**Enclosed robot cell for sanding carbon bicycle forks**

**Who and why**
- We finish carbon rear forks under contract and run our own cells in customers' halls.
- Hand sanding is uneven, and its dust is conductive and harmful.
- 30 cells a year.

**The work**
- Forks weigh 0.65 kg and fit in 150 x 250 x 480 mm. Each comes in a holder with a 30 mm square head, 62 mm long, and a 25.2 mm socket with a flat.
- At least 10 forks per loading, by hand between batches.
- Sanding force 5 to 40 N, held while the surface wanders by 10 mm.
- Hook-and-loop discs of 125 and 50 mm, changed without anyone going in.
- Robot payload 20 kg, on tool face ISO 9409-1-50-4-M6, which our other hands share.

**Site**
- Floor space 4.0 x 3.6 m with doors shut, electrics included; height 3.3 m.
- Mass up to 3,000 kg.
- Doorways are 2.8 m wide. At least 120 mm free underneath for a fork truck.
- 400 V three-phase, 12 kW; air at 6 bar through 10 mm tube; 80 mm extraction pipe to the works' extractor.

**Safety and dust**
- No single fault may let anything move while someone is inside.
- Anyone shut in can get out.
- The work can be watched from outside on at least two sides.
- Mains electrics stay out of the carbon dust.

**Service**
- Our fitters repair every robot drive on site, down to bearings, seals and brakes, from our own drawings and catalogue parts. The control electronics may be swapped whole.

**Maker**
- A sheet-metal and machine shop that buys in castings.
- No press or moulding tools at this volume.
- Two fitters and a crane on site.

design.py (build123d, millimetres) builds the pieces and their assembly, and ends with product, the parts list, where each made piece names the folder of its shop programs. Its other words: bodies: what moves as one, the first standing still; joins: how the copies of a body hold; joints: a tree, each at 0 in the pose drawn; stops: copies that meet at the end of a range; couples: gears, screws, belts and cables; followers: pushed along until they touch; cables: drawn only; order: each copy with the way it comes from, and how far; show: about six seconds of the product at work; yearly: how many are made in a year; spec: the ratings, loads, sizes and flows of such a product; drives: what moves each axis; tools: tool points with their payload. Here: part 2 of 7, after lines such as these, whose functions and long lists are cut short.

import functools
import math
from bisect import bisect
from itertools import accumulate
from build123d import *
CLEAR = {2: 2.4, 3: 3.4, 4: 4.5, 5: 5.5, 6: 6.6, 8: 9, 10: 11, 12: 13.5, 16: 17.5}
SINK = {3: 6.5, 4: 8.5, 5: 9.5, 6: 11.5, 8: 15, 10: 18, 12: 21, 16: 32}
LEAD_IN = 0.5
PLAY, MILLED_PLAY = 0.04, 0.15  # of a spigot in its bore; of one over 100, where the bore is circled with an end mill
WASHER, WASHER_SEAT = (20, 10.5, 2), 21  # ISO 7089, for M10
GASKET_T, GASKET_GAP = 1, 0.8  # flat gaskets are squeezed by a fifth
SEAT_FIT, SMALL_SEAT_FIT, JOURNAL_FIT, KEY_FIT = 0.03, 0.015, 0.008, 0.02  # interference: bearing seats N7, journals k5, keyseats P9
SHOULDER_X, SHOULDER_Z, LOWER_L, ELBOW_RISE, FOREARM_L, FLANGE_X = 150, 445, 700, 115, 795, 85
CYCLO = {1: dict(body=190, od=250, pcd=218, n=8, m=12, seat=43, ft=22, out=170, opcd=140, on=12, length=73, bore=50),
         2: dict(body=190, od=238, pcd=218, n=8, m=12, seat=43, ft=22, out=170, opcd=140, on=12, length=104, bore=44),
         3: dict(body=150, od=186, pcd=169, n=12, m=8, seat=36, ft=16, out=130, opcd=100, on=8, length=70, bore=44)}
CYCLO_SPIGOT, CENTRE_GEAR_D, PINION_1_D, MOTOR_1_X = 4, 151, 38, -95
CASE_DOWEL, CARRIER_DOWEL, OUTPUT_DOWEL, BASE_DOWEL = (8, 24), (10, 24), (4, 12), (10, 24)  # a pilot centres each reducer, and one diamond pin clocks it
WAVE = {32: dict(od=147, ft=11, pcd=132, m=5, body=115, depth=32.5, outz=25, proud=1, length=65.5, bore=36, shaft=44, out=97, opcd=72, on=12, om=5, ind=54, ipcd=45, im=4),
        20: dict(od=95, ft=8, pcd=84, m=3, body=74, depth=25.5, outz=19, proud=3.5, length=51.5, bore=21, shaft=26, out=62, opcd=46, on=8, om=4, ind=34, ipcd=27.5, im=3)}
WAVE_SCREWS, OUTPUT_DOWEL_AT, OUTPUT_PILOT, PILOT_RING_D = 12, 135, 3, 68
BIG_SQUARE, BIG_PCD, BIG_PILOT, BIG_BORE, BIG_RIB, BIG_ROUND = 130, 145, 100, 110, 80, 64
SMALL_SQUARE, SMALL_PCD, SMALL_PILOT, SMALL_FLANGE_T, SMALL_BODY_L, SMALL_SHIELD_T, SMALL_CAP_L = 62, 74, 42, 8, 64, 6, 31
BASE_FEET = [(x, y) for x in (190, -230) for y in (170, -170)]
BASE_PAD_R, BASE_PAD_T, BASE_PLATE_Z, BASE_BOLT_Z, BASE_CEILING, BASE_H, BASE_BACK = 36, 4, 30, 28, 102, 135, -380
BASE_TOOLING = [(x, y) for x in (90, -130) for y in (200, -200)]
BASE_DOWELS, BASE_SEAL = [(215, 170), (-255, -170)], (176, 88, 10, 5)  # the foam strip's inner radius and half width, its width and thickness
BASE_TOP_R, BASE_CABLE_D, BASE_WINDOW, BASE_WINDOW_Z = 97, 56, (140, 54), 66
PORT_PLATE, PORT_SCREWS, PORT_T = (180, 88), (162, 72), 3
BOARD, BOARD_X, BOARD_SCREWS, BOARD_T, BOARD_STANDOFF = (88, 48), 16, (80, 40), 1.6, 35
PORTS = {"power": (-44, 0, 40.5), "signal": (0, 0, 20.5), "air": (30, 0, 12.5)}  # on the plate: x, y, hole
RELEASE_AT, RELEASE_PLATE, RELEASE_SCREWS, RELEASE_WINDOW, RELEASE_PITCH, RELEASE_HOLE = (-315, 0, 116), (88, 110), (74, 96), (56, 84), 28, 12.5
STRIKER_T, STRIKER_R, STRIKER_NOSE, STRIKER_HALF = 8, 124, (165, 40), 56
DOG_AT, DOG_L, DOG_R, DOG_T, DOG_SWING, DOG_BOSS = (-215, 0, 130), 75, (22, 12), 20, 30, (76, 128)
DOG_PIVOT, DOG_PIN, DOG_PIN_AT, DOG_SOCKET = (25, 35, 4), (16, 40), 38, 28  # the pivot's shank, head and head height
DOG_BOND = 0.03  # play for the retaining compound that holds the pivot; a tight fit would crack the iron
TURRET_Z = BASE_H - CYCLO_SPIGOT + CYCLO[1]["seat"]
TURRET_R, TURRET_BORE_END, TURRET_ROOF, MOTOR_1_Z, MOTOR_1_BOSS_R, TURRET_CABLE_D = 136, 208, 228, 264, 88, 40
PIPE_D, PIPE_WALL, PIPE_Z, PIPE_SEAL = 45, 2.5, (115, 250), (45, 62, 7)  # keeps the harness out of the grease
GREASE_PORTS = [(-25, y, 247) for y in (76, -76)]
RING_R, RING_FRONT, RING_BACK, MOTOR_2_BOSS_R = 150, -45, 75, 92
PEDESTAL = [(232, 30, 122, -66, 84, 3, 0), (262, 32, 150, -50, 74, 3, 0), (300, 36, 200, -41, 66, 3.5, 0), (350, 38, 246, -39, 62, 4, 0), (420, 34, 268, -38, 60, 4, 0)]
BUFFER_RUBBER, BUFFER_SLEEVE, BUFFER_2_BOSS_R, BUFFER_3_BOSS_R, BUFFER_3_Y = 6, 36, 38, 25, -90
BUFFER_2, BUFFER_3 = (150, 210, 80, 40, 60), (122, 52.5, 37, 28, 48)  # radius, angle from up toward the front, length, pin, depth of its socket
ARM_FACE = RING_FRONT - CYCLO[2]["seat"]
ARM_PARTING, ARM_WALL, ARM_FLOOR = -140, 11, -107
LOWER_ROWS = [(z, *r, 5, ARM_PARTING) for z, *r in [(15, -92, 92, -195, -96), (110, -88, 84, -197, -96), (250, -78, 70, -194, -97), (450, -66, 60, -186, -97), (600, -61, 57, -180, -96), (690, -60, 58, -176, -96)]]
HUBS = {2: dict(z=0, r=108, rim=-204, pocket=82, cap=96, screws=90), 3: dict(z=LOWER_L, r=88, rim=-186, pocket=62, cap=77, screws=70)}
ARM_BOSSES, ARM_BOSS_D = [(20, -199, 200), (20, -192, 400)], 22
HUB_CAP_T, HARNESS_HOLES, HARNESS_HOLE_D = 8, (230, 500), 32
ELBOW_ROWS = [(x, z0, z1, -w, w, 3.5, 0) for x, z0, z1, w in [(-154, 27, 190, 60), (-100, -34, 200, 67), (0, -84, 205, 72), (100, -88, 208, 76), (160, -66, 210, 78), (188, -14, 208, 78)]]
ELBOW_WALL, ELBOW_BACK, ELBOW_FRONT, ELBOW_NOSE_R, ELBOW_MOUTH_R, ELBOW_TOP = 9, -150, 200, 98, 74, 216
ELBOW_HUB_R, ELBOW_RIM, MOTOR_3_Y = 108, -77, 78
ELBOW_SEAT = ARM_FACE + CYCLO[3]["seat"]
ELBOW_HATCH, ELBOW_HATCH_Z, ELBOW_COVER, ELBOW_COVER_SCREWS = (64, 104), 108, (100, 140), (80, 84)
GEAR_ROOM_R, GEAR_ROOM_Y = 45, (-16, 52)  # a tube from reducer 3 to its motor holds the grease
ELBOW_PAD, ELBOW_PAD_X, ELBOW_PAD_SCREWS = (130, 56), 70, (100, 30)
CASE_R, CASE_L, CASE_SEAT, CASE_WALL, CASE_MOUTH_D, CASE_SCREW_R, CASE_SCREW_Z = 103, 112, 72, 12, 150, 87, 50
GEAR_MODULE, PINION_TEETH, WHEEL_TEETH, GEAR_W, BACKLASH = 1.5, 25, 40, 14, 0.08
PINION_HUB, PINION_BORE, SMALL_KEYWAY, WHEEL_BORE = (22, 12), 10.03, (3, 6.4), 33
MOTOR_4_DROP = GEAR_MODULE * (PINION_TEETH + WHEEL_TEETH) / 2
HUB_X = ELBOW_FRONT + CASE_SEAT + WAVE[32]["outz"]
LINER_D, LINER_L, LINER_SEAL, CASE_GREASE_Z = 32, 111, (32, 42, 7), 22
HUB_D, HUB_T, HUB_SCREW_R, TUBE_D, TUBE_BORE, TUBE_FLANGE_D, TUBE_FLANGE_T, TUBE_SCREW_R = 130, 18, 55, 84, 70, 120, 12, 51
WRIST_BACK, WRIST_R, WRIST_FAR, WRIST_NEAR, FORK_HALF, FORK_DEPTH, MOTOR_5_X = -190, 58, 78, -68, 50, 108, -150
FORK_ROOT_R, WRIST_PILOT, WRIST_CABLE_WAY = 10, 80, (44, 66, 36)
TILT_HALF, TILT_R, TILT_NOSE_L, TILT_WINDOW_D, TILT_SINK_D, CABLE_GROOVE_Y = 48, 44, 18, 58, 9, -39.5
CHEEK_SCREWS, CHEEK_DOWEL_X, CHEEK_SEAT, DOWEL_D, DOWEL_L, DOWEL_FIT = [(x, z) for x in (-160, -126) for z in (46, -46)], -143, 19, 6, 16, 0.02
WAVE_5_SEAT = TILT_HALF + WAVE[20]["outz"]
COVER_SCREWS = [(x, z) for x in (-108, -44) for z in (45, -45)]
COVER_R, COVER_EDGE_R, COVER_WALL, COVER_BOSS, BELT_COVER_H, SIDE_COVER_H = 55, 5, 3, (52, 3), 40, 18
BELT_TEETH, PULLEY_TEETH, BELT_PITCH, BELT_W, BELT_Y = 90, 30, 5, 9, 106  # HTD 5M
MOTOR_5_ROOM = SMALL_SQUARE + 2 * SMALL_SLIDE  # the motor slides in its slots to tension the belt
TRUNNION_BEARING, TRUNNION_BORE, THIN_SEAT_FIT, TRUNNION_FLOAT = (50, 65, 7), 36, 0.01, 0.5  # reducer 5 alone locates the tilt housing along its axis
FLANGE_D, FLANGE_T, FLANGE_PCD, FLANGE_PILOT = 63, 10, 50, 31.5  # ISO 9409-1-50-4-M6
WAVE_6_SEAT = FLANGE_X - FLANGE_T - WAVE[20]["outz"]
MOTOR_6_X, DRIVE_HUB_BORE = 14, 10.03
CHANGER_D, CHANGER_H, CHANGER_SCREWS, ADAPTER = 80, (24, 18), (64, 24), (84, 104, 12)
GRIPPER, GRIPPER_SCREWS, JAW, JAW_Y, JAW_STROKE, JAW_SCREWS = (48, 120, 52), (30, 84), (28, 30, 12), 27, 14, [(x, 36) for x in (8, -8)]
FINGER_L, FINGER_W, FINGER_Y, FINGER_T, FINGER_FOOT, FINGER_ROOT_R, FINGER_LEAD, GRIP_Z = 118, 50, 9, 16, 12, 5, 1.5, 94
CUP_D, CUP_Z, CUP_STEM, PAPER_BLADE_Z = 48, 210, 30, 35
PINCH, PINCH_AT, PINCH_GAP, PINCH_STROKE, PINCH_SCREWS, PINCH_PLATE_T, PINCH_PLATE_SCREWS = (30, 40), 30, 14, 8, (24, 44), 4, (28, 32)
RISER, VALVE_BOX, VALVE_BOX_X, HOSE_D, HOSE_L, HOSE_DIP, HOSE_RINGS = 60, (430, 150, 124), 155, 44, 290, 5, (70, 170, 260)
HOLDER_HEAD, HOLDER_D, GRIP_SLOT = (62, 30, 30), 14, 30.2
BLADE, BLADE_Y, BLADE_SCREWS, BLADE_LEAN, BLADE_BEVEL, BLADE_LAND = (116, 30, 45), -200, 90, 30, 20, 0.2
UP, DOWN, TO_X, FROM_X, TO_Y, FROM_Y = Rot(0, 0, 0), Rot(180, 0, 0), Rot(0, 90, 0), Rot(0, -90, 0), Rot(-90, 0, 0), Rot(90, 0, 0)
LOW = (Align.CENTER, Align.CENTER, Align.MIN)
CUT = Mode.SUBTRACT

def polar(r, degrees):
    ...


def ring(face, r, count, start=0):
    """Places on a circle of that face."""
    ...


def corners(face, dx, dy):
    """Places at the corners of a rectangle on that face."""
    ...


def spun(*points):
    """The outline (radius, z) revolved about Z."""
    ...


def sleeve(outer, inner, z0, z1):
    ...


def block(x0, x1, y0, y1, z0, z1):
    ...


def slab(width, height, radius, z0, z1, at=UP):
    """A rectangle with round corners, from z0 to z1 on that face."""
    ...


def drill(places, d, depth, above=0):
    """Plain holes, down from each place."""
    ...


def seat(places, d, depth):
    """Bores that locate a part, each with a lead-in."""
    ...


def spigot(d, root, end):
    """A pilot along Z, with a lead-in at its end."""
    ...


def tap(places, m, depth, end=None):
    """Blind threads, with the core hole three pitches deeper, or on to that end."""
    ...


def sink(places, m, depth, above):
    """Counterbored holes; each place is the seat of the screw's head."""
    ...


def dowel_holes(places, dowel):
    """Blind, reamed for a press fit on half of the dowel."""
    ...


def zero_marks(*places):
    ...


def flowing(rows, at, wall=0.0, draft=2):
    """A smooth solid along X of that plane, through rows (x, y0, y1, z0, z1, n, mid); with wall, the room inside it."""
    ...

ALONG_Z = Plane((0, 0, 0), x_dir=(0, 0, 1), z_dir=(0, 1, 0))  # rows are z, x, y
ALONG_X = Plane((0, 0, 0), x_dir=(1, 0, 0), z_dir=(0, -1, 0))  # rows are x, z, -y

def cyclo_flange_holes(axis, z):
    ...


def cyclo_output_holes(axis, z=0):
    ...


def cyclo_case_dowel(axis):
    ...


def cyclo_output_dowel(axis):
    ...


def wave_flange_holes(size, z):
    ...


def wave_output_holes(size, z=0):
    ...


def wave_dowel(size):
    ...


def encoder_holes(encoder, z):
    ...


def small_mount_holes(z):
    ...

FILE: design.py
def make_brake_rotor(b):
    length = b["length"]
    with BuildPart() as rotor:
        add(sleeve(1.6 * b["bore"], b["bore"], -0.72 * length, -1))
        add(sleeve(b["pcd"] - 2 * b["m"], b["bore"], -0.32 * length + 0.1, -0.12 * length - 0.1))
        add(block(0, b["bore"] / 2 + 0.46 * b["key"], -b["key"] / 2, b["key"] / 2, -length, 0), mode=CUT)
    return rotor.part


def encoder_screw(e):
    """The place of the hub's set screw, which is reached through the case."""
    return Rot(0, 0, 45) * Pos(e["bore"] / 2 + 3, 0, -e["length"] / 2) * TO_X


def make_encoder_case(e):
    with BuildPart() as case:
        add(sleeve(e["d"], 0, -e["length"], 0))
        add(slab(2.4 * e["m"], e["ears"] + 2.4 * e["m"], e["m"], -2, 0))
        add(sleeve(e["bore"] + 7, 0, 0.5 - e["length"], 0), mode=CUT)
        drill(encoder_holes(e, -2), CLEAR[e["m"]], 2)
        drill([encoder_screw(e)], CLEAR[3], 1, e["d"])
    return case.part


def make_encoder_hub(e):
    with BuildPart() as hub:
        add(sleeve(e["bore"] + 6, e["bore"], 1.2 - e["length"], -0.5))
        drill([encoder_screw(e)], 3, 4)
    return hub.part


def make_motor_plug(m, wall):
    """Keyed socket with its mating plug; the thread points down."""
    with BuildPart() as plug:
        add(spun((0, -wall), (m / 2, -wall), (m / 2, 0), (0.68 * m, 0), (0.68 * m, 0.3 * m), (0.58 * m, 0.3 * m), (0.58 * m, 0.5 * m), (0.66 * m, 0.5 * m), (0.66 * m, m), (0.42 * m, 1.3 * m), (0, 1.3 * m)))
    return plug.part


def motor_seat(face, pilot, pcd, m, depth):
    seat([face], pilot, depth)
    tap(ring(face, pcd / 2, 4, 45), m, 2 * m + 1)


# ---------------------------------------------------------------- base
REDUCER_1 = Pos(0, 0, BASE_H - CYCLO_SPIGOT) * DOWN
PORT_FACE = Pos(BASE_BACK, 0, BASE_WINDOW_Z) * FROM_X * Rot(0, 0, 90)
RELEASE_FACE, DOG_FACE, BASE_MARK = Pos(RELEASE_AT), Pos(DOG_AT), Pos(0, 132, 124)
RELEASE_BUTTONS = [Pos(RELEASE_PITCH * x, RELEASE_PITCH * y, PORT_T) for x in (0.5, -0.5) for y in (1, 0, -1)]
DOG_TAPER = math.degrees(math.asin((DOG_R[0] - DOG_R[1]) / DOG_L))
DOG_PINS = [DOG_FACE * Rot(0, 0, side * (DOG_SWING - DOG_TAPER)) * Pos(DOG_PIN_AT, side * (DOG_R[0] + DOG_PIN[0] / 2)) for side in (1, -1)]
DOG_BOSS_X = DOG_AT[0] + 8


def drafted(width, height, radius, z0, z1, x=0, draft=3):
    """A block with round corners that narrows from z0 toward z1."""
    shrink = abs(z1 - z0) * math.tan(math.radians(draft))
    with BuildPart() as solid:
        for z, less in ((z0, 0), (z1, shrink)):
            with BuildSketch(Plane((x, 0, z))):
                RectangleRounded(width - 2 * less, height - 2 * less, radius - less)
        loft(ruled=True)
    return solid.part


def base_skin(stock=0):
    with BuildPart() as skin:
        add(drafted(520, 440, 55, BASE_PAD_T, BASE_PLATE_Z, -20))
        add(spun((0, BASE_PAD_T), (192, BASE_PAD_T), (192, BASE_PLATE_Z - 1), (184, BASE_PLATE_Z + 6), (174, 88), (166, 108), (150, 122), (BASE_TOP_R + 6, 127), (BASE_TOP_R + 1, 130), (BASE_TOP_R + 0.8, BASE_H),
                 (BASE_TOP_R + 0.7, BASE_H + stock + 0.01), (0, BASE_H + stock + 0.01)))
        add(drafted(280, 212, 14, BASE_PAD_T, 118, BASE_BACK + 140 - 5.5, 1.5))
        add(drafted(*DOG_BOSS, 16, BASE_CEILING + 2, DOG_AT[2] + stock, DOG_BOSS_X))
        for x, y in BASE_FEET:
            add(Pos(x, y) * spun((0, -stock), (BASE_PAD_R - 0.1 * stock, -stock), (BASE_PAD_R + 0.4, BASE_PAD_T), (0, BASE_PAD_T)))
    return skin.part


def base_room(prints=0):
    """Under the reducer's seat, and on to the connector plate."""
    low = BASE_PAD_T - 1 - prints
    with BuildPart() as room:
        add(spun((0, low), (171.4 - prints / 10, low), (171.5, BASE_PAD_T), (160, 80), (150, 96), (138, BASE_CEILING), (0, BASE_CEILING)))
        add([drafted(250, 168, 16, BASE_PAD_T, end, BASE_BACK + 125 + 14) for end in (BASE_CEILING - 2, low)])
    return room.part


def make_base():
    with BuildPart() as base:
        add(base_skin())
        add(base_room(), mode=CUT)
        add(block(BASE_BACK - 20, BASE_BACK, -150, 150, 0, BASE_H), mode=CUT)
        add(sleeve(400, 0, BASE_H, BASE_H + 1), mode=CUT)
        seat([Pos(0, 0, BASE_H)], CYCLO[1]["out"], CYCLO_SPIGOT)
        seat([Pos(0, 0, BASE_H - CYCLO_SPIGOT)], *PIPE_SEAL[1:])
        drill([Pos(0, 0, BASE_H)], BASE_CABLE_D, 40)
        sink([REDUCER_1 * p for p in cyclo_output_holes(1, 26)], 10, 27, 8)
        sink([Pos(x, y, BASE_BOLT_Z) for x, y in BASE_FEET], 16, 30, 6)
        drill([Pos(x, y, BASE_PLATE_Z) for x, y in BASE_TOOLING], CLEAR[8], BASE_PLATE_Z)
        add(slab(*BASE_WINDOW, 8, -24, 0, PORT_FACE), mode=CUT)
        tap(corners(PORT_FACE, *PORT_SCREWS), 5, 9)
        add(slab(RELEASE_PLATE[0] + 6, RELEASE_PLATE[1] + 6, 9, 0, 10, RELEASE_FACE), mode=CUT)
        add(slab(*RELEASE_WINDOW, 8, -20, 0, RELEASE_FACE), mode=CUT)
        tap(corners(RELEASE_FACE, *RELEASE_SCREWS), 5, 9)
        drill([REDUCER_1 * cyclo_output_dowel(1) * DOWN], CARRIER_DOWEL[0] - DOWEL_FIT, 40)
        drill([Pos(x, y, BASE_PLATE_Z) for x, y in BASE_DOWELS], BASE_DOWEL[0] + DOWEL_FIT, BASE_PLATE_Z)
        drill([DOG_FACE], DOG_PIVOT[0] + DOG_BOND, 40)
        drill(DOG_PINS, DOG_PIN[0] - DOWEL_FIT, 40)
        zero_marks(BASE_MARK)
    return base.part


def make_base_seal():
    """Closes the base's open underside against the arm plate; it is squeezed by a third."""
    r, half, width, t = BASE_SEAL
    with BuildPart() as strip:
        with BuildSketch():
            for more, mode in ((width, Mode.ADD), (0, CUT)):
                back = BASE_BACK + 1 + width - more
                Circle(r + more, mode=mode)
                with Locations((back / 2, 0)):
                    Rectangle(-back, 2 * (half + more), mode=mode)
        extrude(amount=t)
    return strip.part


def flat_gasket(size, radius, window, screws):
    with BuildPart() as gasket:
        add(slab(*size, radius, 0, GASKET_T))
        add(slab(*window, 8, 0, GASKET_T), mode=CUT)
        drill(corners(Pos(0, 0, GASKET_T), *screws), CLEAR[5], GASKET_T)
    return gasket.part


def make_connector_gasket():
    return flat_gasket(PORT_PLATE, 6, BASE_WINDOW, PORT_SCREWS)


def make_release_gasket():
    return flat_gasket(RELEASE_PLATE, 6, RELEASE_WINDOW, RELEASE_SCREWS)


def make_release_plate():
    """One button for each axis' brake."""
    with BuildPart() as plate:
        add(slab(*RELEASE_PLATE, 6, 0, PORT_T))
        drill(corners(Pos(0, 0, PORT_T), *RELEASE_SCREWS), CLEAR[5], PORT_T)
        drill(RELEASE_BUTTONS, RELEASE_HOLE, PORT_T)
    return plate.part


def make_guarded_button(hole, head, deep):
    """The button lies below the rim of its collar."""
    neck = hole / 2 - 0.25
    with BuildPart() as button:
        add(spun((0, 4), (head / 2 - 1.5, 4), (head / 2 - 1.5, 10), (head / 2, 10), (head / 2, 0), (neck, 0), (neck, -deep), (0, -deep)))
    return button.part


def stop_dog_blank():
    with BuildPart() as dog:
        with BuildSketch():
            Circle(DOG_R[0])
            with Locations((DOG_L, 0)):
                Circle(DOG_R[1])
            (x0, y0), (x1, y1) = (polar(r, 90 - DOG_TAPER) for r in DOG_R)
            Polygon((x0, -y0), (DOG_L + x1, -y1), (DOG_L + x1, y1), (x0, y0), align=None)
        extrude(amount=DOG_T)
    return dog.part


def make_stop_dog():
    with BuildPart() as dog:
        add(stop_dog_blank())
        drill([Pos(0, 0, DOG_T)], DOG_PIVOT[0] + 0.5, DOG_T)
    return dog.part


def make_dog_pivot():
    shank, head, high = DOG_PIVOT
    with BuildPart() as pin:
        add([spigot(shank, DOG_T + 0.5, -DOG_SOCKET), spigot(head, DOG_T + 0.5, DOG_T + 0.5 + high)])
    return pin.part


def striker_holes(z):
    """The two screws of reducer 1's flange that lie at the front."""
    return [p for p in cyclo_flange_holes(1, z) if p.position.X > CYCLO[1]["body"] / 2]


def make_striker():
    reach, half = STRIKER_NOSE[0], STRIKER_NOSE[1] / 2
    with BuildPart() as striker:
        with BuildSketch():
            Circle(STRIKER_R)
            with Locations((STRIKER_R, 0)):
                Rectangle(2 * STRIKER_R, 2 * STRIKER_HALF, mode=Mode.INTERSECT)
                RectangleRounded(2 * (reach - STRIKER_R), 2 * half, 4)
            Circle(CYCLO[1]["body"] / 2 + 1, mode=CUT)
        extrude(amount=STRIKER_T)
        drill(striker_holes(STRIKER_T), 12.5, STRIKER_T)
    return striker.part


def make_connector_plate():
    with BuildPart() as plate:
        add(slab(*PORT_PLATE, 6, 0, PORT_T))
        top = Pos(0, 0, PORT_T)
        drill(corners(top, *PORT_SCREWS), CLEAR[5], PORT_T)
        drill(corners(top * Pos(BOARD_X, 0), *BOARD_SCREWS), 3, PORT_T)
        for x, y, hole in PORTS.values():
            drill([top * Pos(x, y)], hole, PORT_T)
    return plate.part


def make_standoff(length):
    """M3, male below and female above."""
    with BuildPart() as post:
        with BuildSketch():
            RegularPolygon(2.75, 6, major_radius=False)
        extrude(amount=length)
        add(sleeve(3, 0, -PORT_T, 0))
        drill([Pos(0, 0, length)], 3, 8)
    return post.part


def make_brake_board():
    with BuildPart() as board:
        Box(*BOARD, BOARD_T, align=LOW)
        drill(corners(Pos(0, 0, BOARD_T), *BOARD_SCREWS), 3.2, BOARD_T)
    return board.part


# ---------------------------------------------------------------- turret
AXIS_2 = Pos(SHOULDER_X, 0, SHOULDER_Z)
REDUCER_2 = AXIS_2 * Pos(0, ARM_FACE, 0) * FROM_Y
MOTOR_1 = Pos(MOTOR_1_X, 0, MOTOR_1_Z) * DOWN
MOTOR_2 = AXIS_2 * Pos(0, RING_BACK, 0) * FROM_Y


def buffer_place(buffer, y):
    z, x = polar(*buffer[:2])
    return Pos(x, y, z) * FROM_Y


@functools.cache
def turret_skin(stock=0):
    low, front, back, top = TURRET_Z - 2 * stock, RING_FRONT - stock, RING_BACK + stock, MOTOR_1_Z + 2 * stock
    with BuildPart() as skin:
        add(spun((0, low), (TURRET_R, low), (TURRET_R, 226), (TURRET_R - 5, 238), (TURRET_R - 16, 245), (0, 258)))
        add(Pos(MOTOR_1_X, 0) * spun((0, 190), (40, 196), (MOTOR_1_BOSS_R - 8, 226), (MOTOR_1_BOSS_R, 238), (MOTOR_1_BOSS_R, top), (0, top)))
        add(flowing(PEDESTAL, ALONG_Z))
        add(AXIS_2 * TO_Y * spun((0, front), (RING_R - 1.5 - stock / 30, front), (RING_R, 0), (RING_R - 1.5, 46), (RING_R - 6, 58), (RING_R - 18, 66), (MOTOR_2_BOSS_R + 4, 70), (MOTOR_2_BOSS_R + 0.3, 72),
                                 (MOTOR_2_BOSS_R - stock / 10, back), (0, back)))
        add(AXIS_2 * buffer_place(BUFFER_2, 0) * spun((0, -front), (BUFFER_2_BOSS_R - 2 - stock / 22, -front), (BUFFER_2_BOSS_R, 0), (BUFFER_2_BOSS_R - 1, -24), (0, -24)))
    return skin.part


def turret_rooms(stock=0, prints=0):
    """The gear room over reducer 1; the room behind reducer 2, which runs on down the pedestal."""
    bore, pilot = CYCLO[1]["body"] / 2 - stock, BIG_PILOT / 2 - stock
    low, front, back, cast = TURRET_Z - 1 - prints, RING_FRONT - 1 - prints, RING_BACK + 1 + prints, CYCLO[1]["body"] / 2 - 4
    gear = spun((0, low - stock), (bore, low), (bore, TURRET_BORE_END), (cast, TURRET_BORE_END), (cast, TURRET_ROOF - 3), (cast - 4, TURRET_ROOF), (0, TURRET_ROOF + 4))
    with BuildPart() as room:
        add(AXIS_2 * TO_Y * spun((0, front), (bore - prints / 20, front), (bore, -12), (RING_R - 26, -6), (RING_R - 20, 0), (RING_R - 22, 36), (RING_R - 34, 48), (pilot, 52),
                                 (pilot - prints / 20, back), (0, back)))
        add(flowing([(262, 58, 122, -18, 40, 3, 10), (300, 56, 172, -18, 44, 3, 10), (335, 60, 200, -12, 42, 3, 10), (372, 80, 215, -4, 34, 3, 10)], ALONG_Z))
        add(AXIS_2 * buffer_place(BUFFER_2, 0) * spun((0, 40), (BUFFER_2_BOSS_R - 3, 40), (BUFFER_2_BOSS_R - 6, -18), (BUFFER_2_BOSS_R - 12, -25), (0, -25)), mode=CUT)
    return gear, room.part


def make_turret():
    with BuildPart() as turret:
        add(turret_skin())
        add(list(turret_rooms()), mode=CUT)
        tap([REDUCER_1 * p for p in cyclo_flange_holes(1, -CYCLO[1]["seat"])] + [REDUCER_2 * p for p in cyclo_flange_holes(2, -CYCLO[2]["seat"])], 12, 22)
        dowel_holes([REDUCER_1 * cyclo_case_dowel(1), REDUCER_2 * cyclo_case_dowel(2)], CASE_DOWEL)
        drill([Pos(0, 0, MOTOR_1_Z)], TURRET_CABLE_D, 40)
        drill([Pos(0, 0, PIPE_Z[1])], PIPE_D - SEAT_FIT, PIPE_Z[1] - TURRET_ROOF)
        drill([Pos(p) for p in GREASE_PORTS], 8, 25, 10)
        motor_seat(MOTOR_1 * DOWN, BIG_PILOT, BIG_PCD, 8, 4)
        drill([MOTOR_1 * DOWN], PINION_1_D + 6, 60)
        motor_seat(MOTOR_2 * DOWN, BIG_PILOT, BIG_PCD, 8, 4)
        seat([Pos(0, 0, TURRET_Z) * DOWN, AXIS_2 * Pos(0, RING_FRONT, 0) * FROM_Y], CYCLO[1]["body"], 4)
        seat([AXIS_2 * buffer_place(BUFFER_2, RING_FRONT)], *BUFFER_2[3:])
    return turret.part


def seal_pipe(d, wall, low, high):
    """Its ends lead into a seat and through a seal's lip."""
    with BuildPart() as pipe:
        add(spun((d / 2 - wall, low), (d / 2 - 1, low), (d / 2, low + 2), (d / 2, high - 2), (d / 2 - 1, high), (d / 2 - wall, high)))
    return pipe.part


def make_centre_pipe():
    return seal_pipe(PIPE_D, PIPE_WALL, *PIPE_Z)


def make_buffer(length, d, depth):
    """Hardened pin with a polyurethane sleeve at its end; its socket takes the blow, retaining compound keeps it there."""
    with BuildPart() as pin:
        add([spigot(d - PLAY, length - BUFFER_SLEEVE, -depth), spigot(d + 2 * BUFFER_RUBBER, length - BUFFER_SLEEVE, length)])
    return pin.part


# ---------------------------------------------------------------- lower arm
def hub_face(axis, y):
    return Pos(0, y, HUBS[axis]["z"]) * FROM_Y


ARM_MARKS = [Pos(0, ARM_FACE - 1, hub["z"] + side * (hub["r"] - 2.7)) * face for hub, side, face in zip(HUBS.values(), (-1, 1), (DOWN, UP))]


def hub_cap_holes(axis, face):
    return ring(face, HUBS[axis]["screws"], 4, 45)


@functools.cache
def lower_arm_skin(stock=0):
    face = ARM_FACE + CYCLO_SPIGOT + stock
    with BuildPart() as skin:
        add(flowing(LOWER_ROWS, ALONG_Z))
        for hub in HUBS.values():
            r, rim = hub["r"], hub["rim"]
            add(Pos(0, 0, hub["z"]) * TO_Y * spun((0, face), (r - 3 - stock / 20, face), (r - 0.2, ARM_PARTING + 4), (r, ARM_PARTING), (r - 0.2, ARM_PARTING - 4), (r - 3, rim + 14), (r - 8, rim + 2), (r - 8.2 - stock / 10, rim - stock), (0, rim - stock)))
        add([Pos(p) * FROM_Y * spun((0, 0), (ARM_BOSS_D / 2, 0), (ARM_BOSS_D / 2 + 1.5, -12), (0, -12)) for p in ARM_BOSSES])
    return skin.part


def lower_arm_room(prints=0):
    with BuildPart() as room:
        add(flowing([(40, *LOWER_ROWS[0][1:]), *LOWER_ROWS[1:-1], (670, *LOWER_ROWS[-1][1:])], ALONG_Z, ARM_WALL + 2))
        for hub in HUBS.values():
            r, end = hub["pocket"], hub["rim"] - 1 - prints
            add(Pos(0, 0, hub["z"]) * TO_Y * spun((0, ARM_FLOOR - 1), (r - 1, ARM_FLOOR - 1), (r + 2, ARM_FLOOR - 5), (r + 3, ARM_PARTING - 5), (r, hub["rim"] + 16), (r - 0.5, hub["rim"] - 1), (r - 0.6 - prints / 10, end - 0.1), (0, end - 0.1)))
    return room.part


def make_lower_arm():
    with BuildPart() as arm:
        add(lower_arm_skin())
        add(lower_arm_room(), mode=CUT)
        for axis, hub in HUBS.items():
            seat([hub_face(axis, ARM_FACE + CYCLO_SPIGOT) * DOWN], CYCLO[axis]["out"], CYCLO_SPIGOT)
            floor = hub_face(axis, ARM_FLOOR + 1)
            drill([floor * p for p in cyclo_output_holes(axis)], CLEAR[10], 22)
            drill([floor * p for p in cyclo_output_holes(axis)], WASHER_SEAT, 0, 12)
            drill([floor * cyclo_output_dowel(axis)], CARRIER_DOWEL[0] - DOWEL_FIT, 22, 3)
            tap(hub_cap_holes(axis, hub_face(axis, hub["rim"])), 5, 10)
        drill([Pos(0, ARM_FACE, z) * TO_Y for z in HARNESS_HOLES], HARNESS_HOLE_D, 34)
        tap([Pos(p) * FROM_Y for p in ARM_BOSSES], 6, 9)
        zero_marks(*ARM_MARKS)
    return arm.part


def make_hub_cap(axis):
    r = HUBS[axis]["cap"]
    with BuildPart() as cap:
        add(spun((0, 3), (r - 15, 3), (r - 15, 0), (r, 0), (r, 4), (r - 1, 5), (r - 14, 5), (r - 24, HUB_CAP_T), (0, HUB_CAP_T)))
        drill(hub_cap_holes(axis, Pos(0, 0, 5)), CLEAR[5], 5)
    return cap.part


def make_shoulder_cap():
    return make_hub_cap(2)


def make_elbow_cap():
    return make_hub_cap(3)


# ---------------------------------------------------------------- elbow housing
AXIS_4 = Pos(0, 0, ELBOW_RISE)
REDUCER_3 = Pos(0, ARM_FACE, 0) * FROM_Y
MOTOR_3 = Pos(0, MOTOR_3_Y, 0) * FROM_Y
GEAR_CASE = AXIS_4 * Pos(ELBOW_FRONT, 0, 0) * TO_X  # its +x points down
ELBOW_BACK_FACE = Pos(ELBOW_BACK, 0, ELBOW_HATCH_Z) * FROM_X * Rot(0, 0, 90)
ELBOW_PAD_FACE, ELBOW_MARK = Pos(ELBOW_PAD_X, 0, ELBOW_TOP), Pos(0, ELBOW_RIM, ELBOW_HUB_R - 9.5) * FROM_Y


def case_holes(z):
    return ring(Pos(0, 0, z), CASE_SCREW_R, 6, 30)


@functools.cache
def elbow_skin(stock=0):
    with BuildPart() as skin:
        add(flowing(ELBOW_ROWS, ALONG_X))
        add(GEAR_CASE * spun((0, -52), (72, -52), (ELBOW_NOSE_R + 5, -24), (ELBOW_NOSE_R + 5, -6), (ELBOW_NOSE_R + 3, 2 * stock + 0.5), (0, 2 * stock + 0.5)))
        add(TO_Y * spun((0, ELBOW_RIM), (ELBOW_HUB_R - 6, ELBOW_RIM), (ELBOW_HUB_R - 2.5, ELBOW_RIM + 4), (ELBOW_HUB_R, 0), (ELBOW_HUB_R - 2, 40), (ELBOW_HUB_R - 8, 56), (88, 68), (87 - stock / 10, MOTOR_3_Y + stock), (0, MOTOR_3_Y + stock)))
        add(buffer_place(BUFFER_3, BUFFER_3_Y) * spun((0, 0), (BUFFER_3_BOSS_R - 3, 0), (BUFFER_3_BOSS_R, -50), (0, -50)))
        add(ELBOW_PAD_FACE * Pos(0, 0, stock) * drafted(ELBOW_PAD[0], ELBOW_PAD[1], 12, stock, -24 - stock, draft=0.001))
    return skin.part


@functools.cache
def elbow_rooms(stock=0, prints=0):
    """The dry room for motor 4 and the harness; the gear room between reducer 3 and its motor."""
    bore, pilot, recess = CYCLO[3]["body"] / 2 - stock, BIG_PILOT / 2 - stock, CYCLO[3]["od"] / 2 + 2 - stock
    (near, far), rim, wall = GEAR_ROOM_Y, CYCLO[3]["body"] / 2 + ELBOW_WALL - 2, GEAR_ROOM_R + ELBOW_WALL
    gear = TO_Y * spun((0, ELBOW_RIM - 1 - prints), (recess - prints / 20, ELBOW_RIM - 1 - prints), (recess, ELBOW_SEAT - stock), (bore, ELBOW_SEAT - stock), (bore, near), (GEAR_ROOM_R, near), (GEAR_ROOM_R, far),
                       (pilot, far), (pilot - prints / 20, MOTOR_3_Y + 1 + prints), (0, MOTOR_3_Y + 1 + prints))
    with BuildPart() as room:
        add(flowing([(ELBOW_BACK + 18, 20, 186, -60, 60, 3.5, 0), *ELBOW_ROWS[1:-1], (176, -30, 206, -78, 78, 3.5, 0)], ALONG_X, ELBOW_WALL))
        add(TO_Y * spun((0, -42), (ELBOW_HUB_R - 12, -42), (ELBOW_HUB_R - 11, 0), (ELBOW_HUB_R - 13, 40), (70, 54), (0, 54)))
        add(TO_Y * spun((0, -100), (ELBOW_HUB_R + 2, -100), (ELBOW_HUB_R + 1, -46), (ELBOW_HUB_R - 11, -30.5), (0, -29)), mode=CUT)  # the reducer's seat
        add(TO_Y * spun((0, 100), (90, 100), (84, 56), (0, 55)), mode=CUT)  # the motor's seat
        add(buffer_place(BUFFER_3, BUFFER_3_Y) * spun((0, 0), (BUFFER_3_BOSS_R + 2, 0), (BUFFER_3_BOSS_R - 1, -54), (0, -55)), mode=CUT)
        add(ELBOW_PAD_FACE * slab(ELBOW_PAD[0] - 4, ELBOW_PAD[1] - 4, 10, -26, 10), mode=CUT)
        add(TO_Y * spun((0, -40), (rim, -40), (rim, near + 4), (rim - 5, near + ELBOW_WALL), (wall + 5, near + ELBOW_WALL), (wall, near + ELBOW_WALL + 5), (wall, far - 3), (wall + 10, far + 7), (0, far + 7)), mode=CUT)
        add(GEAR_CASE * sleeve(2 * ELBOW_MOUTH_R, 0, -40, 1 + prints))
        add(slab(SMALL_SQUARE + 8, SMALL_SQUARE + 8, 8, -40, 1 + prints, GEAR_CASE * Pos(MOTOR_4_DROP, 0)))
        add(slab(*ELBOW_HATCH, 14, -30, 3 + prints, ELBOW_BACK_FACE))
    return room.part, gear


def make_elbow_housing():
    nose = ELBOW_NOSE_R - MILLED_PLAY / 2
    with BuildPart() as housing:
        add(elbow_skin())
        add(list(elbow_rooms()), mode=CUT)
        add(GEAR_CASE * spun((0, 0), (nose - LEAD_IN, 0), (nose, -LEAD_IN), (nose, -5), (120, -5), (120, 5), (0, 5)), mode=CUT)
        add(slab(200, 200, 5, 0, 10, ELBOW_BACK_FACE), mode=CUT)
        seat([Pos(0, ELBOW_SEAT, 0) * FROM_Y], CYCLO[3]["body"], 4)
        tap([REDUCER_3 * p for p in cyclo_flange_holes(3, -CYCLO[3]["seat"])], 8, 16)
        dowel_holes([REDUCER_3 * cyclo_case_dowel(3)], CASE_DOWEL)
        motor_seat(MOTOR_3 * DOWN, BIG_PILOT, BIG_PCD, 8, 4)
        tap([GEAR_CASE * p for p in case_holes(0)], 8, 17)
        seat([buffer_place(BUFFER_3, BUFFER_3_Y)], *BUFFER_3[3:])
        tap(corners(ELBOW_BACK_FACE, *ELBOW_COVER_SCREWS), 5, 11)
        tap(corners(ELBOW_PAD_FACE, *ELBOW_PAD_SCREWS), 6, 14)
        zero_marks(ELBOW_MARK)
    return housing.part


def make_elbow_gasket():
    return flat_gasket(ELBOW_COVER, 24, ELBOW_HATCH, ELBOW_COVER_SCREWS)


def make_elbow_cover():
    with BuildPart() as cover:
        add(slab(*ELBOW_COVER, 24, 0, 3))
        drill(corners(Pos(0, 0, 3), *ELBOW_COVER_SCREWS), CLEAR[5], 3)
        drill([Pos(0, 0, 3)], HARNESS_HOLE_D, 3)
    return cover.part


# ---------------------------------------------------------------- forearm
CASE_GREASE_PORTS = [Pos(side * CASE_R, 0, CASE_GREASE_Z) * face for side, face in ((1, TO_X), (-1, FROM_X))]
CASE_MARK, TUBE_MARK = Pos(-CASE_MOUTH_D / 2 - 3, 0, CASE_L), Pos(-HUB_D / 2, 0, 4) * FROM_X


def make_gear_case():
    bore, mouth, way = WAVE[32]["body"] / 2, CASE_MOUTH_D / 2, LINER_D / 2 + 2
    with BuildPart() as case:
        add(spun((way, 0), (ELBOW_NOSE_R, 0), (ELBOW_NOSE_R, -4 + LEAD_IN), (ELBOW_NOSE_R + LEAD_IN, -4), (CASE_R, -4), (CASE_R, CASE_SCREW_Z), (CASE_R - 3, CASE_SCREW_Z + 20), (mouth + 8, CASE_L - 3), (mouth + 5, CASE_L),
                 (mouth + 1, CASE_L), (mouth, CASE_L - 1), (mouth, CASE_SEAT), (bore + 1, CASE_SEAT), (bore, CASE_SEAT - 1), (bore, CASE_WALL), (way, CASE_WALL)))
        seat([DOWN], *LINER_SEAL[1:])
        tap(CASE_GREASE_PORTS, 8, 10, CASE_R - bore + 2)
        zero_marks(CASE_MARK)
        drill(case_holes(CASE_SCREW_Z), CLEAR[8], CASE_SCREW_Z)
        with BuildSketch(Plane.XY.offset(CASE_SCREW_Z)):
            with PolarLocations(CASE_SCREW_R + 20, 6, 30):
                SlotCenterToCenter(40, SINK[8] + 1)
        extrude(amount=CASE_L, mode=CUT)
        tap(wave_flange_holes(32, CASE_SEAT), 5, 11)
        seat([Pos(MOTOR_4_DROP, 0) * DOWN], SMALL_PILOT, 35)
        drill([Pos(MOTOR_4_DROP, 0) * p for p in small_mount_holes(0) if p.position.X < 0], 4, CASE_WALL)
        tap([Pos(MOTOR_4_DROP, 0) * p for p in small_mount_holes(0) if p.position.X > 0], 4, 10)
    return case.part


def gear_outline(teeth):
    """Involute teeth at 20 degrees, the first one on +x."""
    pitch = GEAR_MODULE * teeth / 2
    base, root, tip = pitch * math.cos(math.radians(20)), pitch - 1.25 * GEAR_MODULE, pitch + GEAR_MODULE

    def half(r):
        a = math.acos(min(base / r, 1))
        return math.degrees((math.pi * GEAR_MODULE / 2 - BACKLASH) / (2 * pitch) + math.tan(math.radians(20)) - math.radians(20) - math.tan(a) + a)
    radii = [root, *(max(base, root + 0.3) + (tip - max(base, root + 0.3)) * k / 4 for k in range(5))]
    with BuildSketch() as outline:
        Polygon(*[polar(r, 360 * k / teeth + side * half(r)) for k in range(teeth) for side in (-1, 1) for r in radii[::-side]], align=None)
    return outline.sketch


def hub_keyway(z0, z1):
    """DIN 6885, for the small motor's shaft."""
    add(block(0, SMALL_KEYWAY[1], -SMALL_KEYWAY[0] / 2, SMALL_KEYWAY[0] / 2, z0, z1), mode=CUT)


PINION_SCREW = Pos(-8, 0, PINION_HUB[1] / 2) * FROM_X


def make_roll_pinion():
    with BuildPart() as pinion:
        with BuildSketch(Plane.XY.offset(PINION_HUB[1])):
            add(gear_outline(PINION_TEETH))
        extrude(amount=GEAR_W)
        add(sleeve(PINION_HUB[0], 0, 0, PINION_HUB[1]))
        seat([DOWN], PINION_BORE, PINION_HUB[1] + GEAR_W)
        hub_keyway(0, PINION_HUB[1] + GEAR_W)
        drill([PINION_SCREW], 3, 4, 4)
    return pinion.part


def make_roll_wheel():
    w = WAVE[32]
    with BuildPart() as wheel:
        with BuildSketch():
            add(gear_outline(WHEEL_TEETH))
        extrude(amount=GEAR_W)
        add(spigot(w["bore"] - PLAY, GEAR_W, GEAR_W + 3))
        drill([Pos(0, 0, GEAR_W + 3)], WHEEL_BORE, GEAR_W + 3)
        drill(ring(Pos(0, 0, GEAR_W), w["ipcd"] / 2, 6, 30), CLEAR[4], GEAR_W)
    return wheel.part


def hub_holes(z):
    return ring(Pos(0, 0, z), HUB_SCREW_R, 6)


def make_forearm_hub():
    w, bore = WAVE[32], LINER_D / 2 + 0.05
    with BuildPart() as hub:
        add(spun((bore, 1.5), (24, 1.5), (24, 0), (w["out"] / 2, 0), (w["out"] / 2, -0.8), (HUB_D / 2 - 1, -0.8), (HUB_D / 2, 0.2), (HUB_D / 2, HUB_T - LEAD_IN), (HUB_D / 2 - LEAD_IN, HUB_T), (45 + LEAD_IN, HUB_T), (45, HUB_T - LEAD_IN), (45, HUB_T - 3), (bore, HUB_T - 3)))
        sink([Pos(0, 0, -w["outz"]) * p for p in wave_output_holes(32, 8)], 5, 8, 10)
        drill(hub_holes(HUB_T), 6, HUB_T + 1)
    return hub.part


def make_cable_liner():
    return seal_pipe(LINER_D, 2, HUB_T - 3 - LINER_L, HUB_T - 3)


TUBE_L = FOREARM_L + WRIST_BACK - HUB_X - HUB_T


def tube_holes(z):
    return ring(Pos(0, 0, z) * DOWN, TUBE_SCREW_R, 4, 45)

def make_forearm_tube():
    r, bore, flange = TUBE_D / 2, TUBE_BORE / 2, TUBE_FLANGE_D / 2
    with BuildPart() as barrel:
        add(spun((bore, -2.5), (44.5, -2.5), (45 - PLAY / 2, -2), (45 - PLAY / 2, 0), (HUB_D / 2 - LEAD_IN, 0), (HUB_D / 2, LEAD_IN), (HUB_D / 2, 11), (HUB_D / 2 - 1, 12), (48, 12), (48, 26), (r + 2, 60), (r, 200),
                 (r, TUBE_L - TUBE_FLANGE_T), (flange - 1, TUBE_L - TUBE_FLANGE_T), (flange, TUBE_L - TUBE_FLANGE_T + 1), (flange, TUBE_L - LEAD_IN), (flange - LEAD_IN, TUBE_L), ((WRIST_PILOT - PLAY) / 2, TUBE_L),
                 ((WRIST_PILOT - PLAY) / 2, TUBE_L + 2), (WRIST_PILOT / 2 - LEAD_IN, TUBE_L + 2.5), (bore, TUBE_L + 2.5)))
        drill(hub_holes(12), CLEAR[6], 12)
        drill(tube_holes(TUBE_L - TUBE_FLANGE_T), CLEAR[8], TUBE_FLANGE_T)
        zero_marks(TUBE_MARK)
    return barrel.part


# ---------------------------------------------------------------- wrist
REDUCER_5 = Pos(0, WAVE_5_SEAT, 0) * FROM_Y
MOTOR_5 = Pos(MOTOR_5_X, WRIST_FAR + SMALL_FLANGE_T, 0) * TO_Y
REDUCER_6 = Pos(WAVE_6_SEAT, 0, 0) * TO_X
MOTOR_6 = Pos(MOTOR_6_X, 0, 0) * TO_X
WRIST_BACK_FACE, NEAR_FACE = Pos(WRIST_BACK, 0, 0) * FROM_X, Pos(0, WRIST_NEAR, 0) * FROM_Y
CHEEK_FACE, FAR_FACE = Pos(0, FORK_HALF, 0) * TO_Y, Pos(0, WRIST_FAR, 0) * TO_Y
WRIST_MARK, TILT_MARK, FLANGE_MARK = Pos(0, -FORK_HALF - 3, WRIST_R), Pos(0, 3 - TILT_HALF, TILT_R), Pos(-PILOT_RING_D / 2, 0, -0.5) * FROM_X


def cover_holes(face):
    return [face * Pos(x, z) for x, z in COVER_SCREWS]


def trunnion_holes(face):
    return ring(face, 39, 4, 45)


def wrist_outline(r, back, corner):
    with BuildSketch() as outline:
        with Locations((back / 2, 0)):
            Rectangle(-back, 2 * r)
        fillet(outline.vertices().group_by(Axis.X)[0], corner)
        Circle(r)
    return outline.sketch


def wrist_body(y0, y1):
    with BuildPart() as body:
        with BuildSketch(Plane.XZ.offset(-y0)):
            add(wrist_outline(WRIST_R, WRIST_BACK, 14))
        extrude(amount=y0 - y1)
        drill([FAR_FACE * Pos(MOTOR_5_X, 0)], MOTOR_5_ROOM, WRIST_FAR - WRIST_NEAR)
    return body.part


def cheek_holes(z):
    return [CHEEK_FACE * Pos(x, y, z) for x, y in CHEEK_SCREWS]


def cheek_dowels(z):
    return [CHEEK_FACE * Pos(CHEEK_DOWEL_X, y, z) for x, y in CHEEK_SCREWS[:2]]


def make_wrist_housing():
    with BuildPart() as housing:
        add(wrist_body(WRIST_NEAR, FORK_HALF))
        add(slab(2 * FORK_DEPTH, 4 * FORK_HALF, FORK_ROOT_R, -WRIST_R, WRIST_R, Pos(0, FORK_HALF)), mode=CUT)
        seat([NEAR_FACE], TRUNNION_BEARING[1] + 1, -WRIST_NEAR)
        tap(trunnion_holes(NEAR_FACE) + cover_holes(NEAR_FACE), 4, 9)
        tap(cheek_holes(0), 6, 13)
        dowel_holes(cheek_dowels(0), (DOWEL_D, DOWEL_L))
        zero_marks(WRIST_MARK)
        seat([WRIST_BACK_FACE], WRIST_PILOT, 3)
        add(slab(*WRIST_CABLE_WAY[:2], 12, -WRIST_CABLE_WAY[2], 0, WRIST_BACK_FACE), mode=CUT)
        tap(ring(WRIST_BACK_FACE, TUBE_SCREW_R, 4, 45), 8, 15)
    return housing.part


def make_wrist_cheek():
    """Carries reducer 5 and motor 5, and closes the fork."""
    w, thick = WAVE[20], WRIST_FAR - FORK_HALF
    with BuildPart() as cheek:
        add(wrist_body(FORK_HALF, WRIST_FAR))
        drill([FAR_FACE], w["od"] + 2, WRIST_FAR - WAVE_5_SEAT + w["ft"])
        seat([Pos(0, WAVE_5_SEAT - w["ft"], 0) * TO_Y], w["body"], thick)
        drill([REDUCER_5 * p * DOWN for p in wave_flange_holes(20, w["ft"])], 3, 12)
        tap([MOTOR_5 * p * DOWN for p in small_mount_holes(-SMALL_FLANGE_T)] + cover_holes(FAR_FACE), 4, 9)
        sink(cheek_holes(CHEEK_SEAT), 6, CHEEK_SEAT, thick)
        drill(cheek_dowels(thick), DOWEL_D + 0.02, thick)
    return cheek.part


def cover_room():
    with BuildSketch() as room:
        add(wrist_outline(39, WRIST_BACK + 5, 8))
        Circle(46)
    return room.sketch


def make_wrist_gasket():
    with BuildPart() as gasket:
        with BuildSketch():
            add(wrist_outline(COVER_R, WRIST_BACK + 1, 14))
            add(cover_room(), mode=CUT)
        extrude(amount=GASKET_T)
        drill(cover_holes(Pos(0, 0, GASKET_T)), CLEAR[4], GASKET_T)
    return gasket.part


def make_wrist_cover(high):
    with BuildPart() as cover:
        with BuildSketch():
            add(wrist_outline(COVER_R, WRIST_BACK + 1, 14))
        extrude(amount=high)
        fillet(cover.faces().sort_by(Axis.Z)[-1].edges(), COVER_EDGE_R)
        add(sleeve(COVER_BOSS[0], 0, high, high + COVER_BOSS[1]))
        with BuildSketch():
            add(cover_room())
        extrude(amount=high - COVER_WALL, mode=CUT)
        sink(cover_holes(Pos(0, 0, 12)), 4, 12, high)
    return cover.part


def make_belt_cover():
    return make_wrist_cover(BELT_COVER_H)


def make_side_cover():
    return make_wrist_cover(SIDE_COVER_H)


def make_trunnion():
    bore, outside, width = TRUNNION_BEARING
    end, shoulder, journal = -TILT_HALF + width - WRIST_NEAR, -TILT_HALF - WRIST_NEAR, (bore + JOURNAL_FIT) / 2
    with BuildPart() as pin:
        add(spun((TRUNNION_BORE / 2, 5), (43.5, 5), (44, 4.5), (44, 0), ((outside + 1 - PLAY) / 2, 0), ((outside + 1 - PLAY) / 2, 3 - shoulder), (outside / 2, 2.5 - shoulder), (27, 2.5 - shoulder), (27, -shoulder),
                 (journal, -shoulder), (journal, LEAD_IN - end), (journal - LEAD_IN, -end), (TRUNNION_BORE / 2, -end)))
        drill(trunnion_holes(Pos(0, 0, 5)), CLEAR[4], 5)
    return pin.part


def make_tilt_housing():
    w, near, far = WAVE[20], Pos(0, -TILT_HALF, 0) * FROM_Y, Pos(0, TILT_HALF, 0) * TO_Y
    with BuildPart() as housing:
        with BuildSketch(Plane(near)):
            Circle(TILT_R)
            with Locations((WAVE_6_SEAT / 2, 0)):
                Rectangle(WAVE_6_SEAT, 2 * TILT_R)
        extrude(amount=-2 * TILT_HALF)
        add(REDUCER_6 * sleeve(150, 0, -TILT_NOSE_L, 0), mode=CUT)
        add(REDUCER_6 * sleeve(w["od"], 0, -TILT_NOSE_L, 0))
        seat([REDUCER_6], w["body"], w["depth"] + 1)
        drill([REDUCER_6], SMALL_PILOT, WAVE_6_SEAT - MOTOR_6_X)
        tap(wave_flange_holes_on(REDUCER_6), 3, 7)
        add(slab(SMALL_SQUARE + 3, SMALL_SQUARE + 3, 7.5, -70, 0, MOTOR_6), mode=CUT)
        add(slab(28, 30, 7.5, -70, 0, MOTOR_6 * Pos(0, CABLE_GROOVE_Y + 15)), mode=CUT)
        tap([MOTOR_6 * p for p in small_mount_holes(0)], 4, 9)
        add(far * sleeve(PILOT_RING_D, 0, 0, OUTPUT_PILOT))
        seat([far * Pos(0, 0, OUTPUT_PILOT)], w["out"], OUTPUT_PILOT)
        dowel_holes([REDUCER_5 * wave_dowel(20) * DOWN], OUTPUT_DOWEL)
        zero_marks(TILT_MARK)
        seat([near], TRUNNION_BEARING[1] - THIN_SEAT_FIT, TRUNNION_BEARING[2] + TRUNNION_FLOAT)
        drill([near], TILT_WINDOW_D, 16)
        drill([far], w["shaft"] + 2, 2)
        drill([REDUCER_5 * p for p in wave_output_holes(20, 10)], CLEAR[4], 10)
        drill([REDUCER_5 * p for p in wave_output_holes(20, 10)], TILT_SINK_D, 0, 70)
    return housing.part


def wave_flange_holes_on(face):
    return [face * p for p in wave_flange_holes(20, 0)]


def make_drive_hub():
    """Couples motor 6 to its reducer's input."""
    w, bore = WAVE[20], DRIVE_HUB_BORE / 2
    with BuildPart() as hub:
        add(spun((bore, LEAD_IN - 4), (bore + LEAD_IN, -4), (w["ind"] / 2, -4), (w["ind"] / 2, 0), ((w["bore"] - PLAY) / 2, 0), ((w["bore"] - PLAY) / 2, 13.5), (w["bore"] / 2 - LEAD_IN, 14), (bore, 14)))
        hub_keyway(-4, 14)
        drill(ring(Pos(0, 0, -4) * DOWN, w["ipcd"] / 2, 6, 30), CLEAR[3], 4)
    return hub.part


PULLEY_R, PULLEY_SCREW = PULLEY_TEETH * BELT_PITCH / (2 * math.pi), Pos(-8, 0, -8.5) * FROM_X


def make_pulley(bore, below, above):
    """HTD 5M; the belt's middle lies on z = 0. Only the motor's pulley has flanges, so that the belt slides on to the reducer's."""
    half = BELT_W / 2 + 0.5
    with BuildPart() as pulley:
        with BuildSketch(Plane.XY.offset(-half)):
            Circle(PULLEY_R - 0.6)
            with PolarLocations(PULLEY_R - 1.3, PULLEY_TEETH):
                Circle(1.55, mode=CUT)
        extrude(amount=2 * half)
        rim = 2 * PULLEY_R + (-7 if bore > 10 else 4)
        add([sleeve(rim, 0, half, above), sleeve(rim, 0, -half - 1, -half), sleeve(34 if bore > 10 else 22, 0, -below, -half)])
        drill([Pos(0, 0, above)], bore, above + below)
        if bore > 10:
            sink(ring(Pos(0, 0, 8.5 - below), WAVE[20]["ipcd"] / 2, 6, 30), 3, 8.5, 20)
        else:
            hub_keyway(-below, above)
            drill([PULLEY_SCREW], 3, 4, 4)
    return pulley.part


def make_belt():
    """Round two like pulleys, the first at the origin and the second along +x."""
    span = (BELT_TEETH - PULLEY_TEETH) * BELT_PITCH / 2
    with BuildPart() as belt:
        with BuildSketch(Plane.XY.offset(-BELT_W / 2)):
            with Locations((span / 2, 0)):
                SlotCenterToCenter(span, 2 * (PULLEY_R + 1.2))
                SlotCenterToCenter(span, 2 * (PULLEY_R - 0.57), mode=CUT)
            bend = [polar(PULLEY_R - 1.2, 360 * k / PULLEY_TEETH) for k in range(PULLEY_TEETH)]
            runs = [(BELT_PITCH * (k + 0.5), side * (PULLEY_R - 1.2)) for k in range(round(span / BELT_PITCH)) for side in (1, -1)]
            with Locations(*runs, *[(x + span * (x > 0), y) for x, y in bend]):
                Circle(1.25)
        extrude(amount=BELT_W)
    return belt.part


def flange_holes(z):
    return ring(Pos(0, 0, z), FLANGE_PCD / 2, 4, 45)


def make_tool_flange():
    w, r, pilot, skirt = WAVE[20], FLANGE_D / 2, WAVE[20]["out"] / 2, PILOT_RING_D / 2
    with BuildPart() as flange:
        add(spun((0, 1.5), (14.5, 1.5), (14.5, 0), (pilot, 0), (pilot, LEAD_IN - OUTPUT_PILOT), (pilot + LEAD_IN, -OUTPUT_PILOT), (skirt - LEAD_IN, -OUTPUT_PILOT), (skirt, LEAD_IN - OUTPUT_PILOT), (skirt, 2), (r, 2),
                 (r, FLANGE_T - LEAD_IN), (r - LEAD_IN, FLANGE_T), (FLANGE_PILOT / 2 + LEAD_IN, FLANGE_T), (FLANGE_PILOT / 2, FLANGE_T - LEAD_IN),
                 (FLANGE_PILOT / 2, FLANGE_T - 6), (0, FLANGE_T - 6)))
        sink([Pos(0, 0, -w["outz"]) * p for p in wave_output_holes(20, 5)], 4, 5, 6)
        drill(flange_holes(FLANGE_T), 6, FLANGE_T)
        drill([Pos(FLANGE_PCD / 2, 0, FLANGE_T)], 6.01, FLANGE_T)  # dowel, H7
        drill([Pos(-w["opcd"] / 2, 0, FLANGE_T)], OUTPUT_DOWEL[0] - DOWEL_FIT, FLANGE_T)
        zero_marks(FLANGE_MARK)
    return flange.part


# ---------------------------------------------------------------- hand, valve box and workpiece
def make_changer_master():
    r, high = CHANGER_D / 2, CHANGER_H[0]
    with BuildPart() as master:
        add(spun((0, -4), (FLANGE_PILOT / 2 - 1, -4), ((FLANGE_PILOT - PLAY) / 2, -3), ((FLANGE_PILOT - PLAY) / 2, 0), (r - 1, 0), (r, 1), (r, high - 1), (r - 1, high), (15, high), (15, high + 9), (12, high + 12), (0, high + 12)))
        sink(flange_holes(high - 7), 6, high - 7, 7)
        add(Pos(FLANGE_PCD / 2, 0) * sleeve(DOWEL_D - 0.02, 0, -6, 0))
    return master.part


def make_changer_plate():
    r, high = CHANGER_D / 2, CHANGER_H[1]
    with BuildPart() as side:
        add(spun((16, 0), (r - 1, 0), (r, 1), (r, high - 1), (r - 1, high), (15.02, high), (15.02, 1)))
        drill(corners(Pos(0, 0, high), *CHANGER_SCREWS), 6, 14)
    return side.part


def make_gripper_adapter():
    with BuildPart() as adapter:
        add(slab(*ADAPTER[:2], 10, 0, ADAPTER[2]))
        drill(corners(Pos(0, 0, ADAPTER[2]), *CHANGER_SCREWS), CLEAR[6], ADAPTER[2])
        sink(corners(Pos(0, 0, 6) * DOWN, *GRIPPER_SCREWS), 5, ADAPTER[2], 6)
    return adapter.part


def make_gripper_body():
    high, end = GRIPPER[2], JAW_Y + JAW[1] / 2 + JAW_STROKE
    with BuildPart() as body:
        add(slab(*GRIPPER[:2], 4, 0, high))
        add([block(-16, 16, -end, end, high - 18, high - 6), block(-10, 10, -end, end, high - 26, high)], mode=CUT)  # jaw guide
        drill(corners(DOWN, *GRIPPER_SCREWS), 5, 12)
    return body.part


def make_gripper_jaw():
    high, near, far = GRIPPER[2], JAW_Y - JAW[1] / 2, JAW_Y + JAW[1] / 2
    with BuildPart() as jaw:
        add([block(-15.97, 15.97, near, far, high - 17.97, high - 6.03), block(-9.9, 9.9, near, far, high - 7, high + 1), block(-JAW[0] / 2, JAW[0] / 2, near, far, high + 0.2, high + JAW[2])])
        add([block(0.5, 9.5, -near - JAW_STROKE, far, high - 25.5, high - 18.5), block(0.5, 9.5, near, far, high - 19, high - 17)])
        drill([Pos(x, y, high + JAW[2]) for x, y in JAW_SCREWS], 5, 10)
    return jaw.part


def make_finger():
    """Its slot takes the square head of the fork's holder."""
    near, back, far, floor = FINGER_Y, FINGER_Y + FINGER_T, JAW_Y + JAW[1] / 2, HOLDER_HEAD[1] / 2
    low, high = (GRIP_Z + side * GRIP_SLOT / 2 for side in (-1, 1))
    with BuildPart() as finger:
        with BuildSketch(Plane.YZ) as outline:
            Polygon((near, 0), (far, 0), (far, FINGER_FOOT), (back, FINGER_FOOT), (back, FINGER_L), (near, FINGER_L), (near, high + FINGER_LEAD), (near + FINGER_LEAD, high), (floor, high),
                    (floor, low), (near + FINGER_LEAD, low), (near, low - FINGER_LEAD), align=None)
            fillet(outline.vertices().sort_by_distance((back, FINGER_FOOT))[0], FINGER_ROOT_R)
        extrude(amount=FINGER_W / 2, both=True)
        drill([Pos(x, y, FINGER_FOOT) for x, y in JAW_SCREWS], CLEAR[5], FINGER_FOOT)
    return finger.part


PAPER_BLADE = Location(Plane((GRIPPER[0] / 2, 0, PAPER_BLADE_Z), x_dir=(0, 1, 0), z_dir=(1, 0, 0)))


LIP = Pos(0, BLADE[1] / 2 + 5) * Rot(-90 - BLADE_LEAN, 0, 0)  # in the blade: z stands on the face that a disc rides up, the edge lies toward -y
PINCH_FACE = PAPER_BLADE * LIP * Pos((GRIPPER[1] - PINCH[0]) / 2, -PINCH_AT)
PINCH_PLATE_FACE = Pos(0, GRIPPER[1] / 2, 0) * TO_Y


def pinch_plate_holes(z):
    return [PINCH_PLATE_FACE * Pos(side * PINCH_PLATE_SCREWS[0] / 2, -PINCH_PLATE_SCREWS[1], z) for side in (1, -1)]


def pinch_holes(out):
    return [Pos(PINCH[0] / 2 + out, 0, z) * TO_X for z in PINCH_SCREWS]


def make_pinch_plate():
    """It lies in the hand's coordinates, flat on the head's end."""
    holes = pinch_plate_holes(PINCH_PLATE_T) + [PINCH_FACE * p for p in pinch_holes(PINCH_PLATE_T)]
    with BuildPart() as plate:
        with BuildSketch(Plane(PINCH_PLATE_FACE)) as outline:
            spots = [(PINCH_PLATE_FACE.inverse() * p).position for p in holes]
            Polygon(*[(spots[k].X, spots[k].Y) for k in (1, 3, 2, 0)], align=None)
            offset(outline.sketch, 10)
        extrude(amount=PINCH_PLATE_T)
        drill(holes, CLEAR[5], PINCH_PLATE_T)
    return plate.part


def make_pinch_body():
    side, length = PINCH
    with BuildPart() as body:
        add(slab(side, side, 3, PINCH_GAP, PINCH_GAP + length))
        add([sleeve(8.06, 0, PINCH_GAP, PINCH_GAP + 10), sleeve(16.06, 0, PINCH_GAP + 10, PINCH_GAP + 16 + PINCH_STROKE + 1)], mode=CUT)
        drill(pinch_holes(0), 5, 6.5)
    return body.part


def make_pinch_rod():
    top = PINCH_GAP + 16 + PINCH_STROKE + 1
    with BuildPart() as piston:
        add([sleeve(20, 0, PINCH_STROKE, PINCH_STROKE + 4), sleeve(8, 0, PINCH_STROKE + 4, top - 6), sleeve(16, 0, top - 6, top)])
    return piston.part


def make_vacuum_head():
    """Lifts a fresh disc off its stack and presses it on a pad; the stem reaches down between the guide rods."""
    with BuildPart() as head:
        add([slab(*GRIPPER[:2], 4, 0, GRIPPER[2]), spun((0, 0), (CUP_STEM / 2, 0), (CUP_STEM / 2, CUP_Z - 20), (CUP_D / 2, CUP_Z - 8), (CUP_D / 2, CUP_Z), (CUP_D / 2 - 3, CUP_Z), (CUP_D / 2 - 8, CUP_Z - 4), (0, CUP_Z - 4))])
        drill(corners(DOWN, *GRIPPER_SCREWS), 5, 12)
        drill([PAPER_BLADE * p for p in blade_holes(0)], 6, 11)
        drill(pinch_plate_holes(0), 5, 8)
    return head.part


def riser_holes(z):
    return corners(Pos(0, 0, z), *ELBOW_PAD_SCREWS)


RISER_AXIS = Pos(-ELBOW_PAD[0] / 2, 0, RISER / 2) * TO_X


def make_riser():
    with BuildPart() as riser:
        Box(RISER, RISER, ELBOW_PAD[0], align=LOW)
        drill([RISER_AXIS.inverse() * p for p in riser_holes(RISER)], CLEAR[6], RISER)
    return riser.part
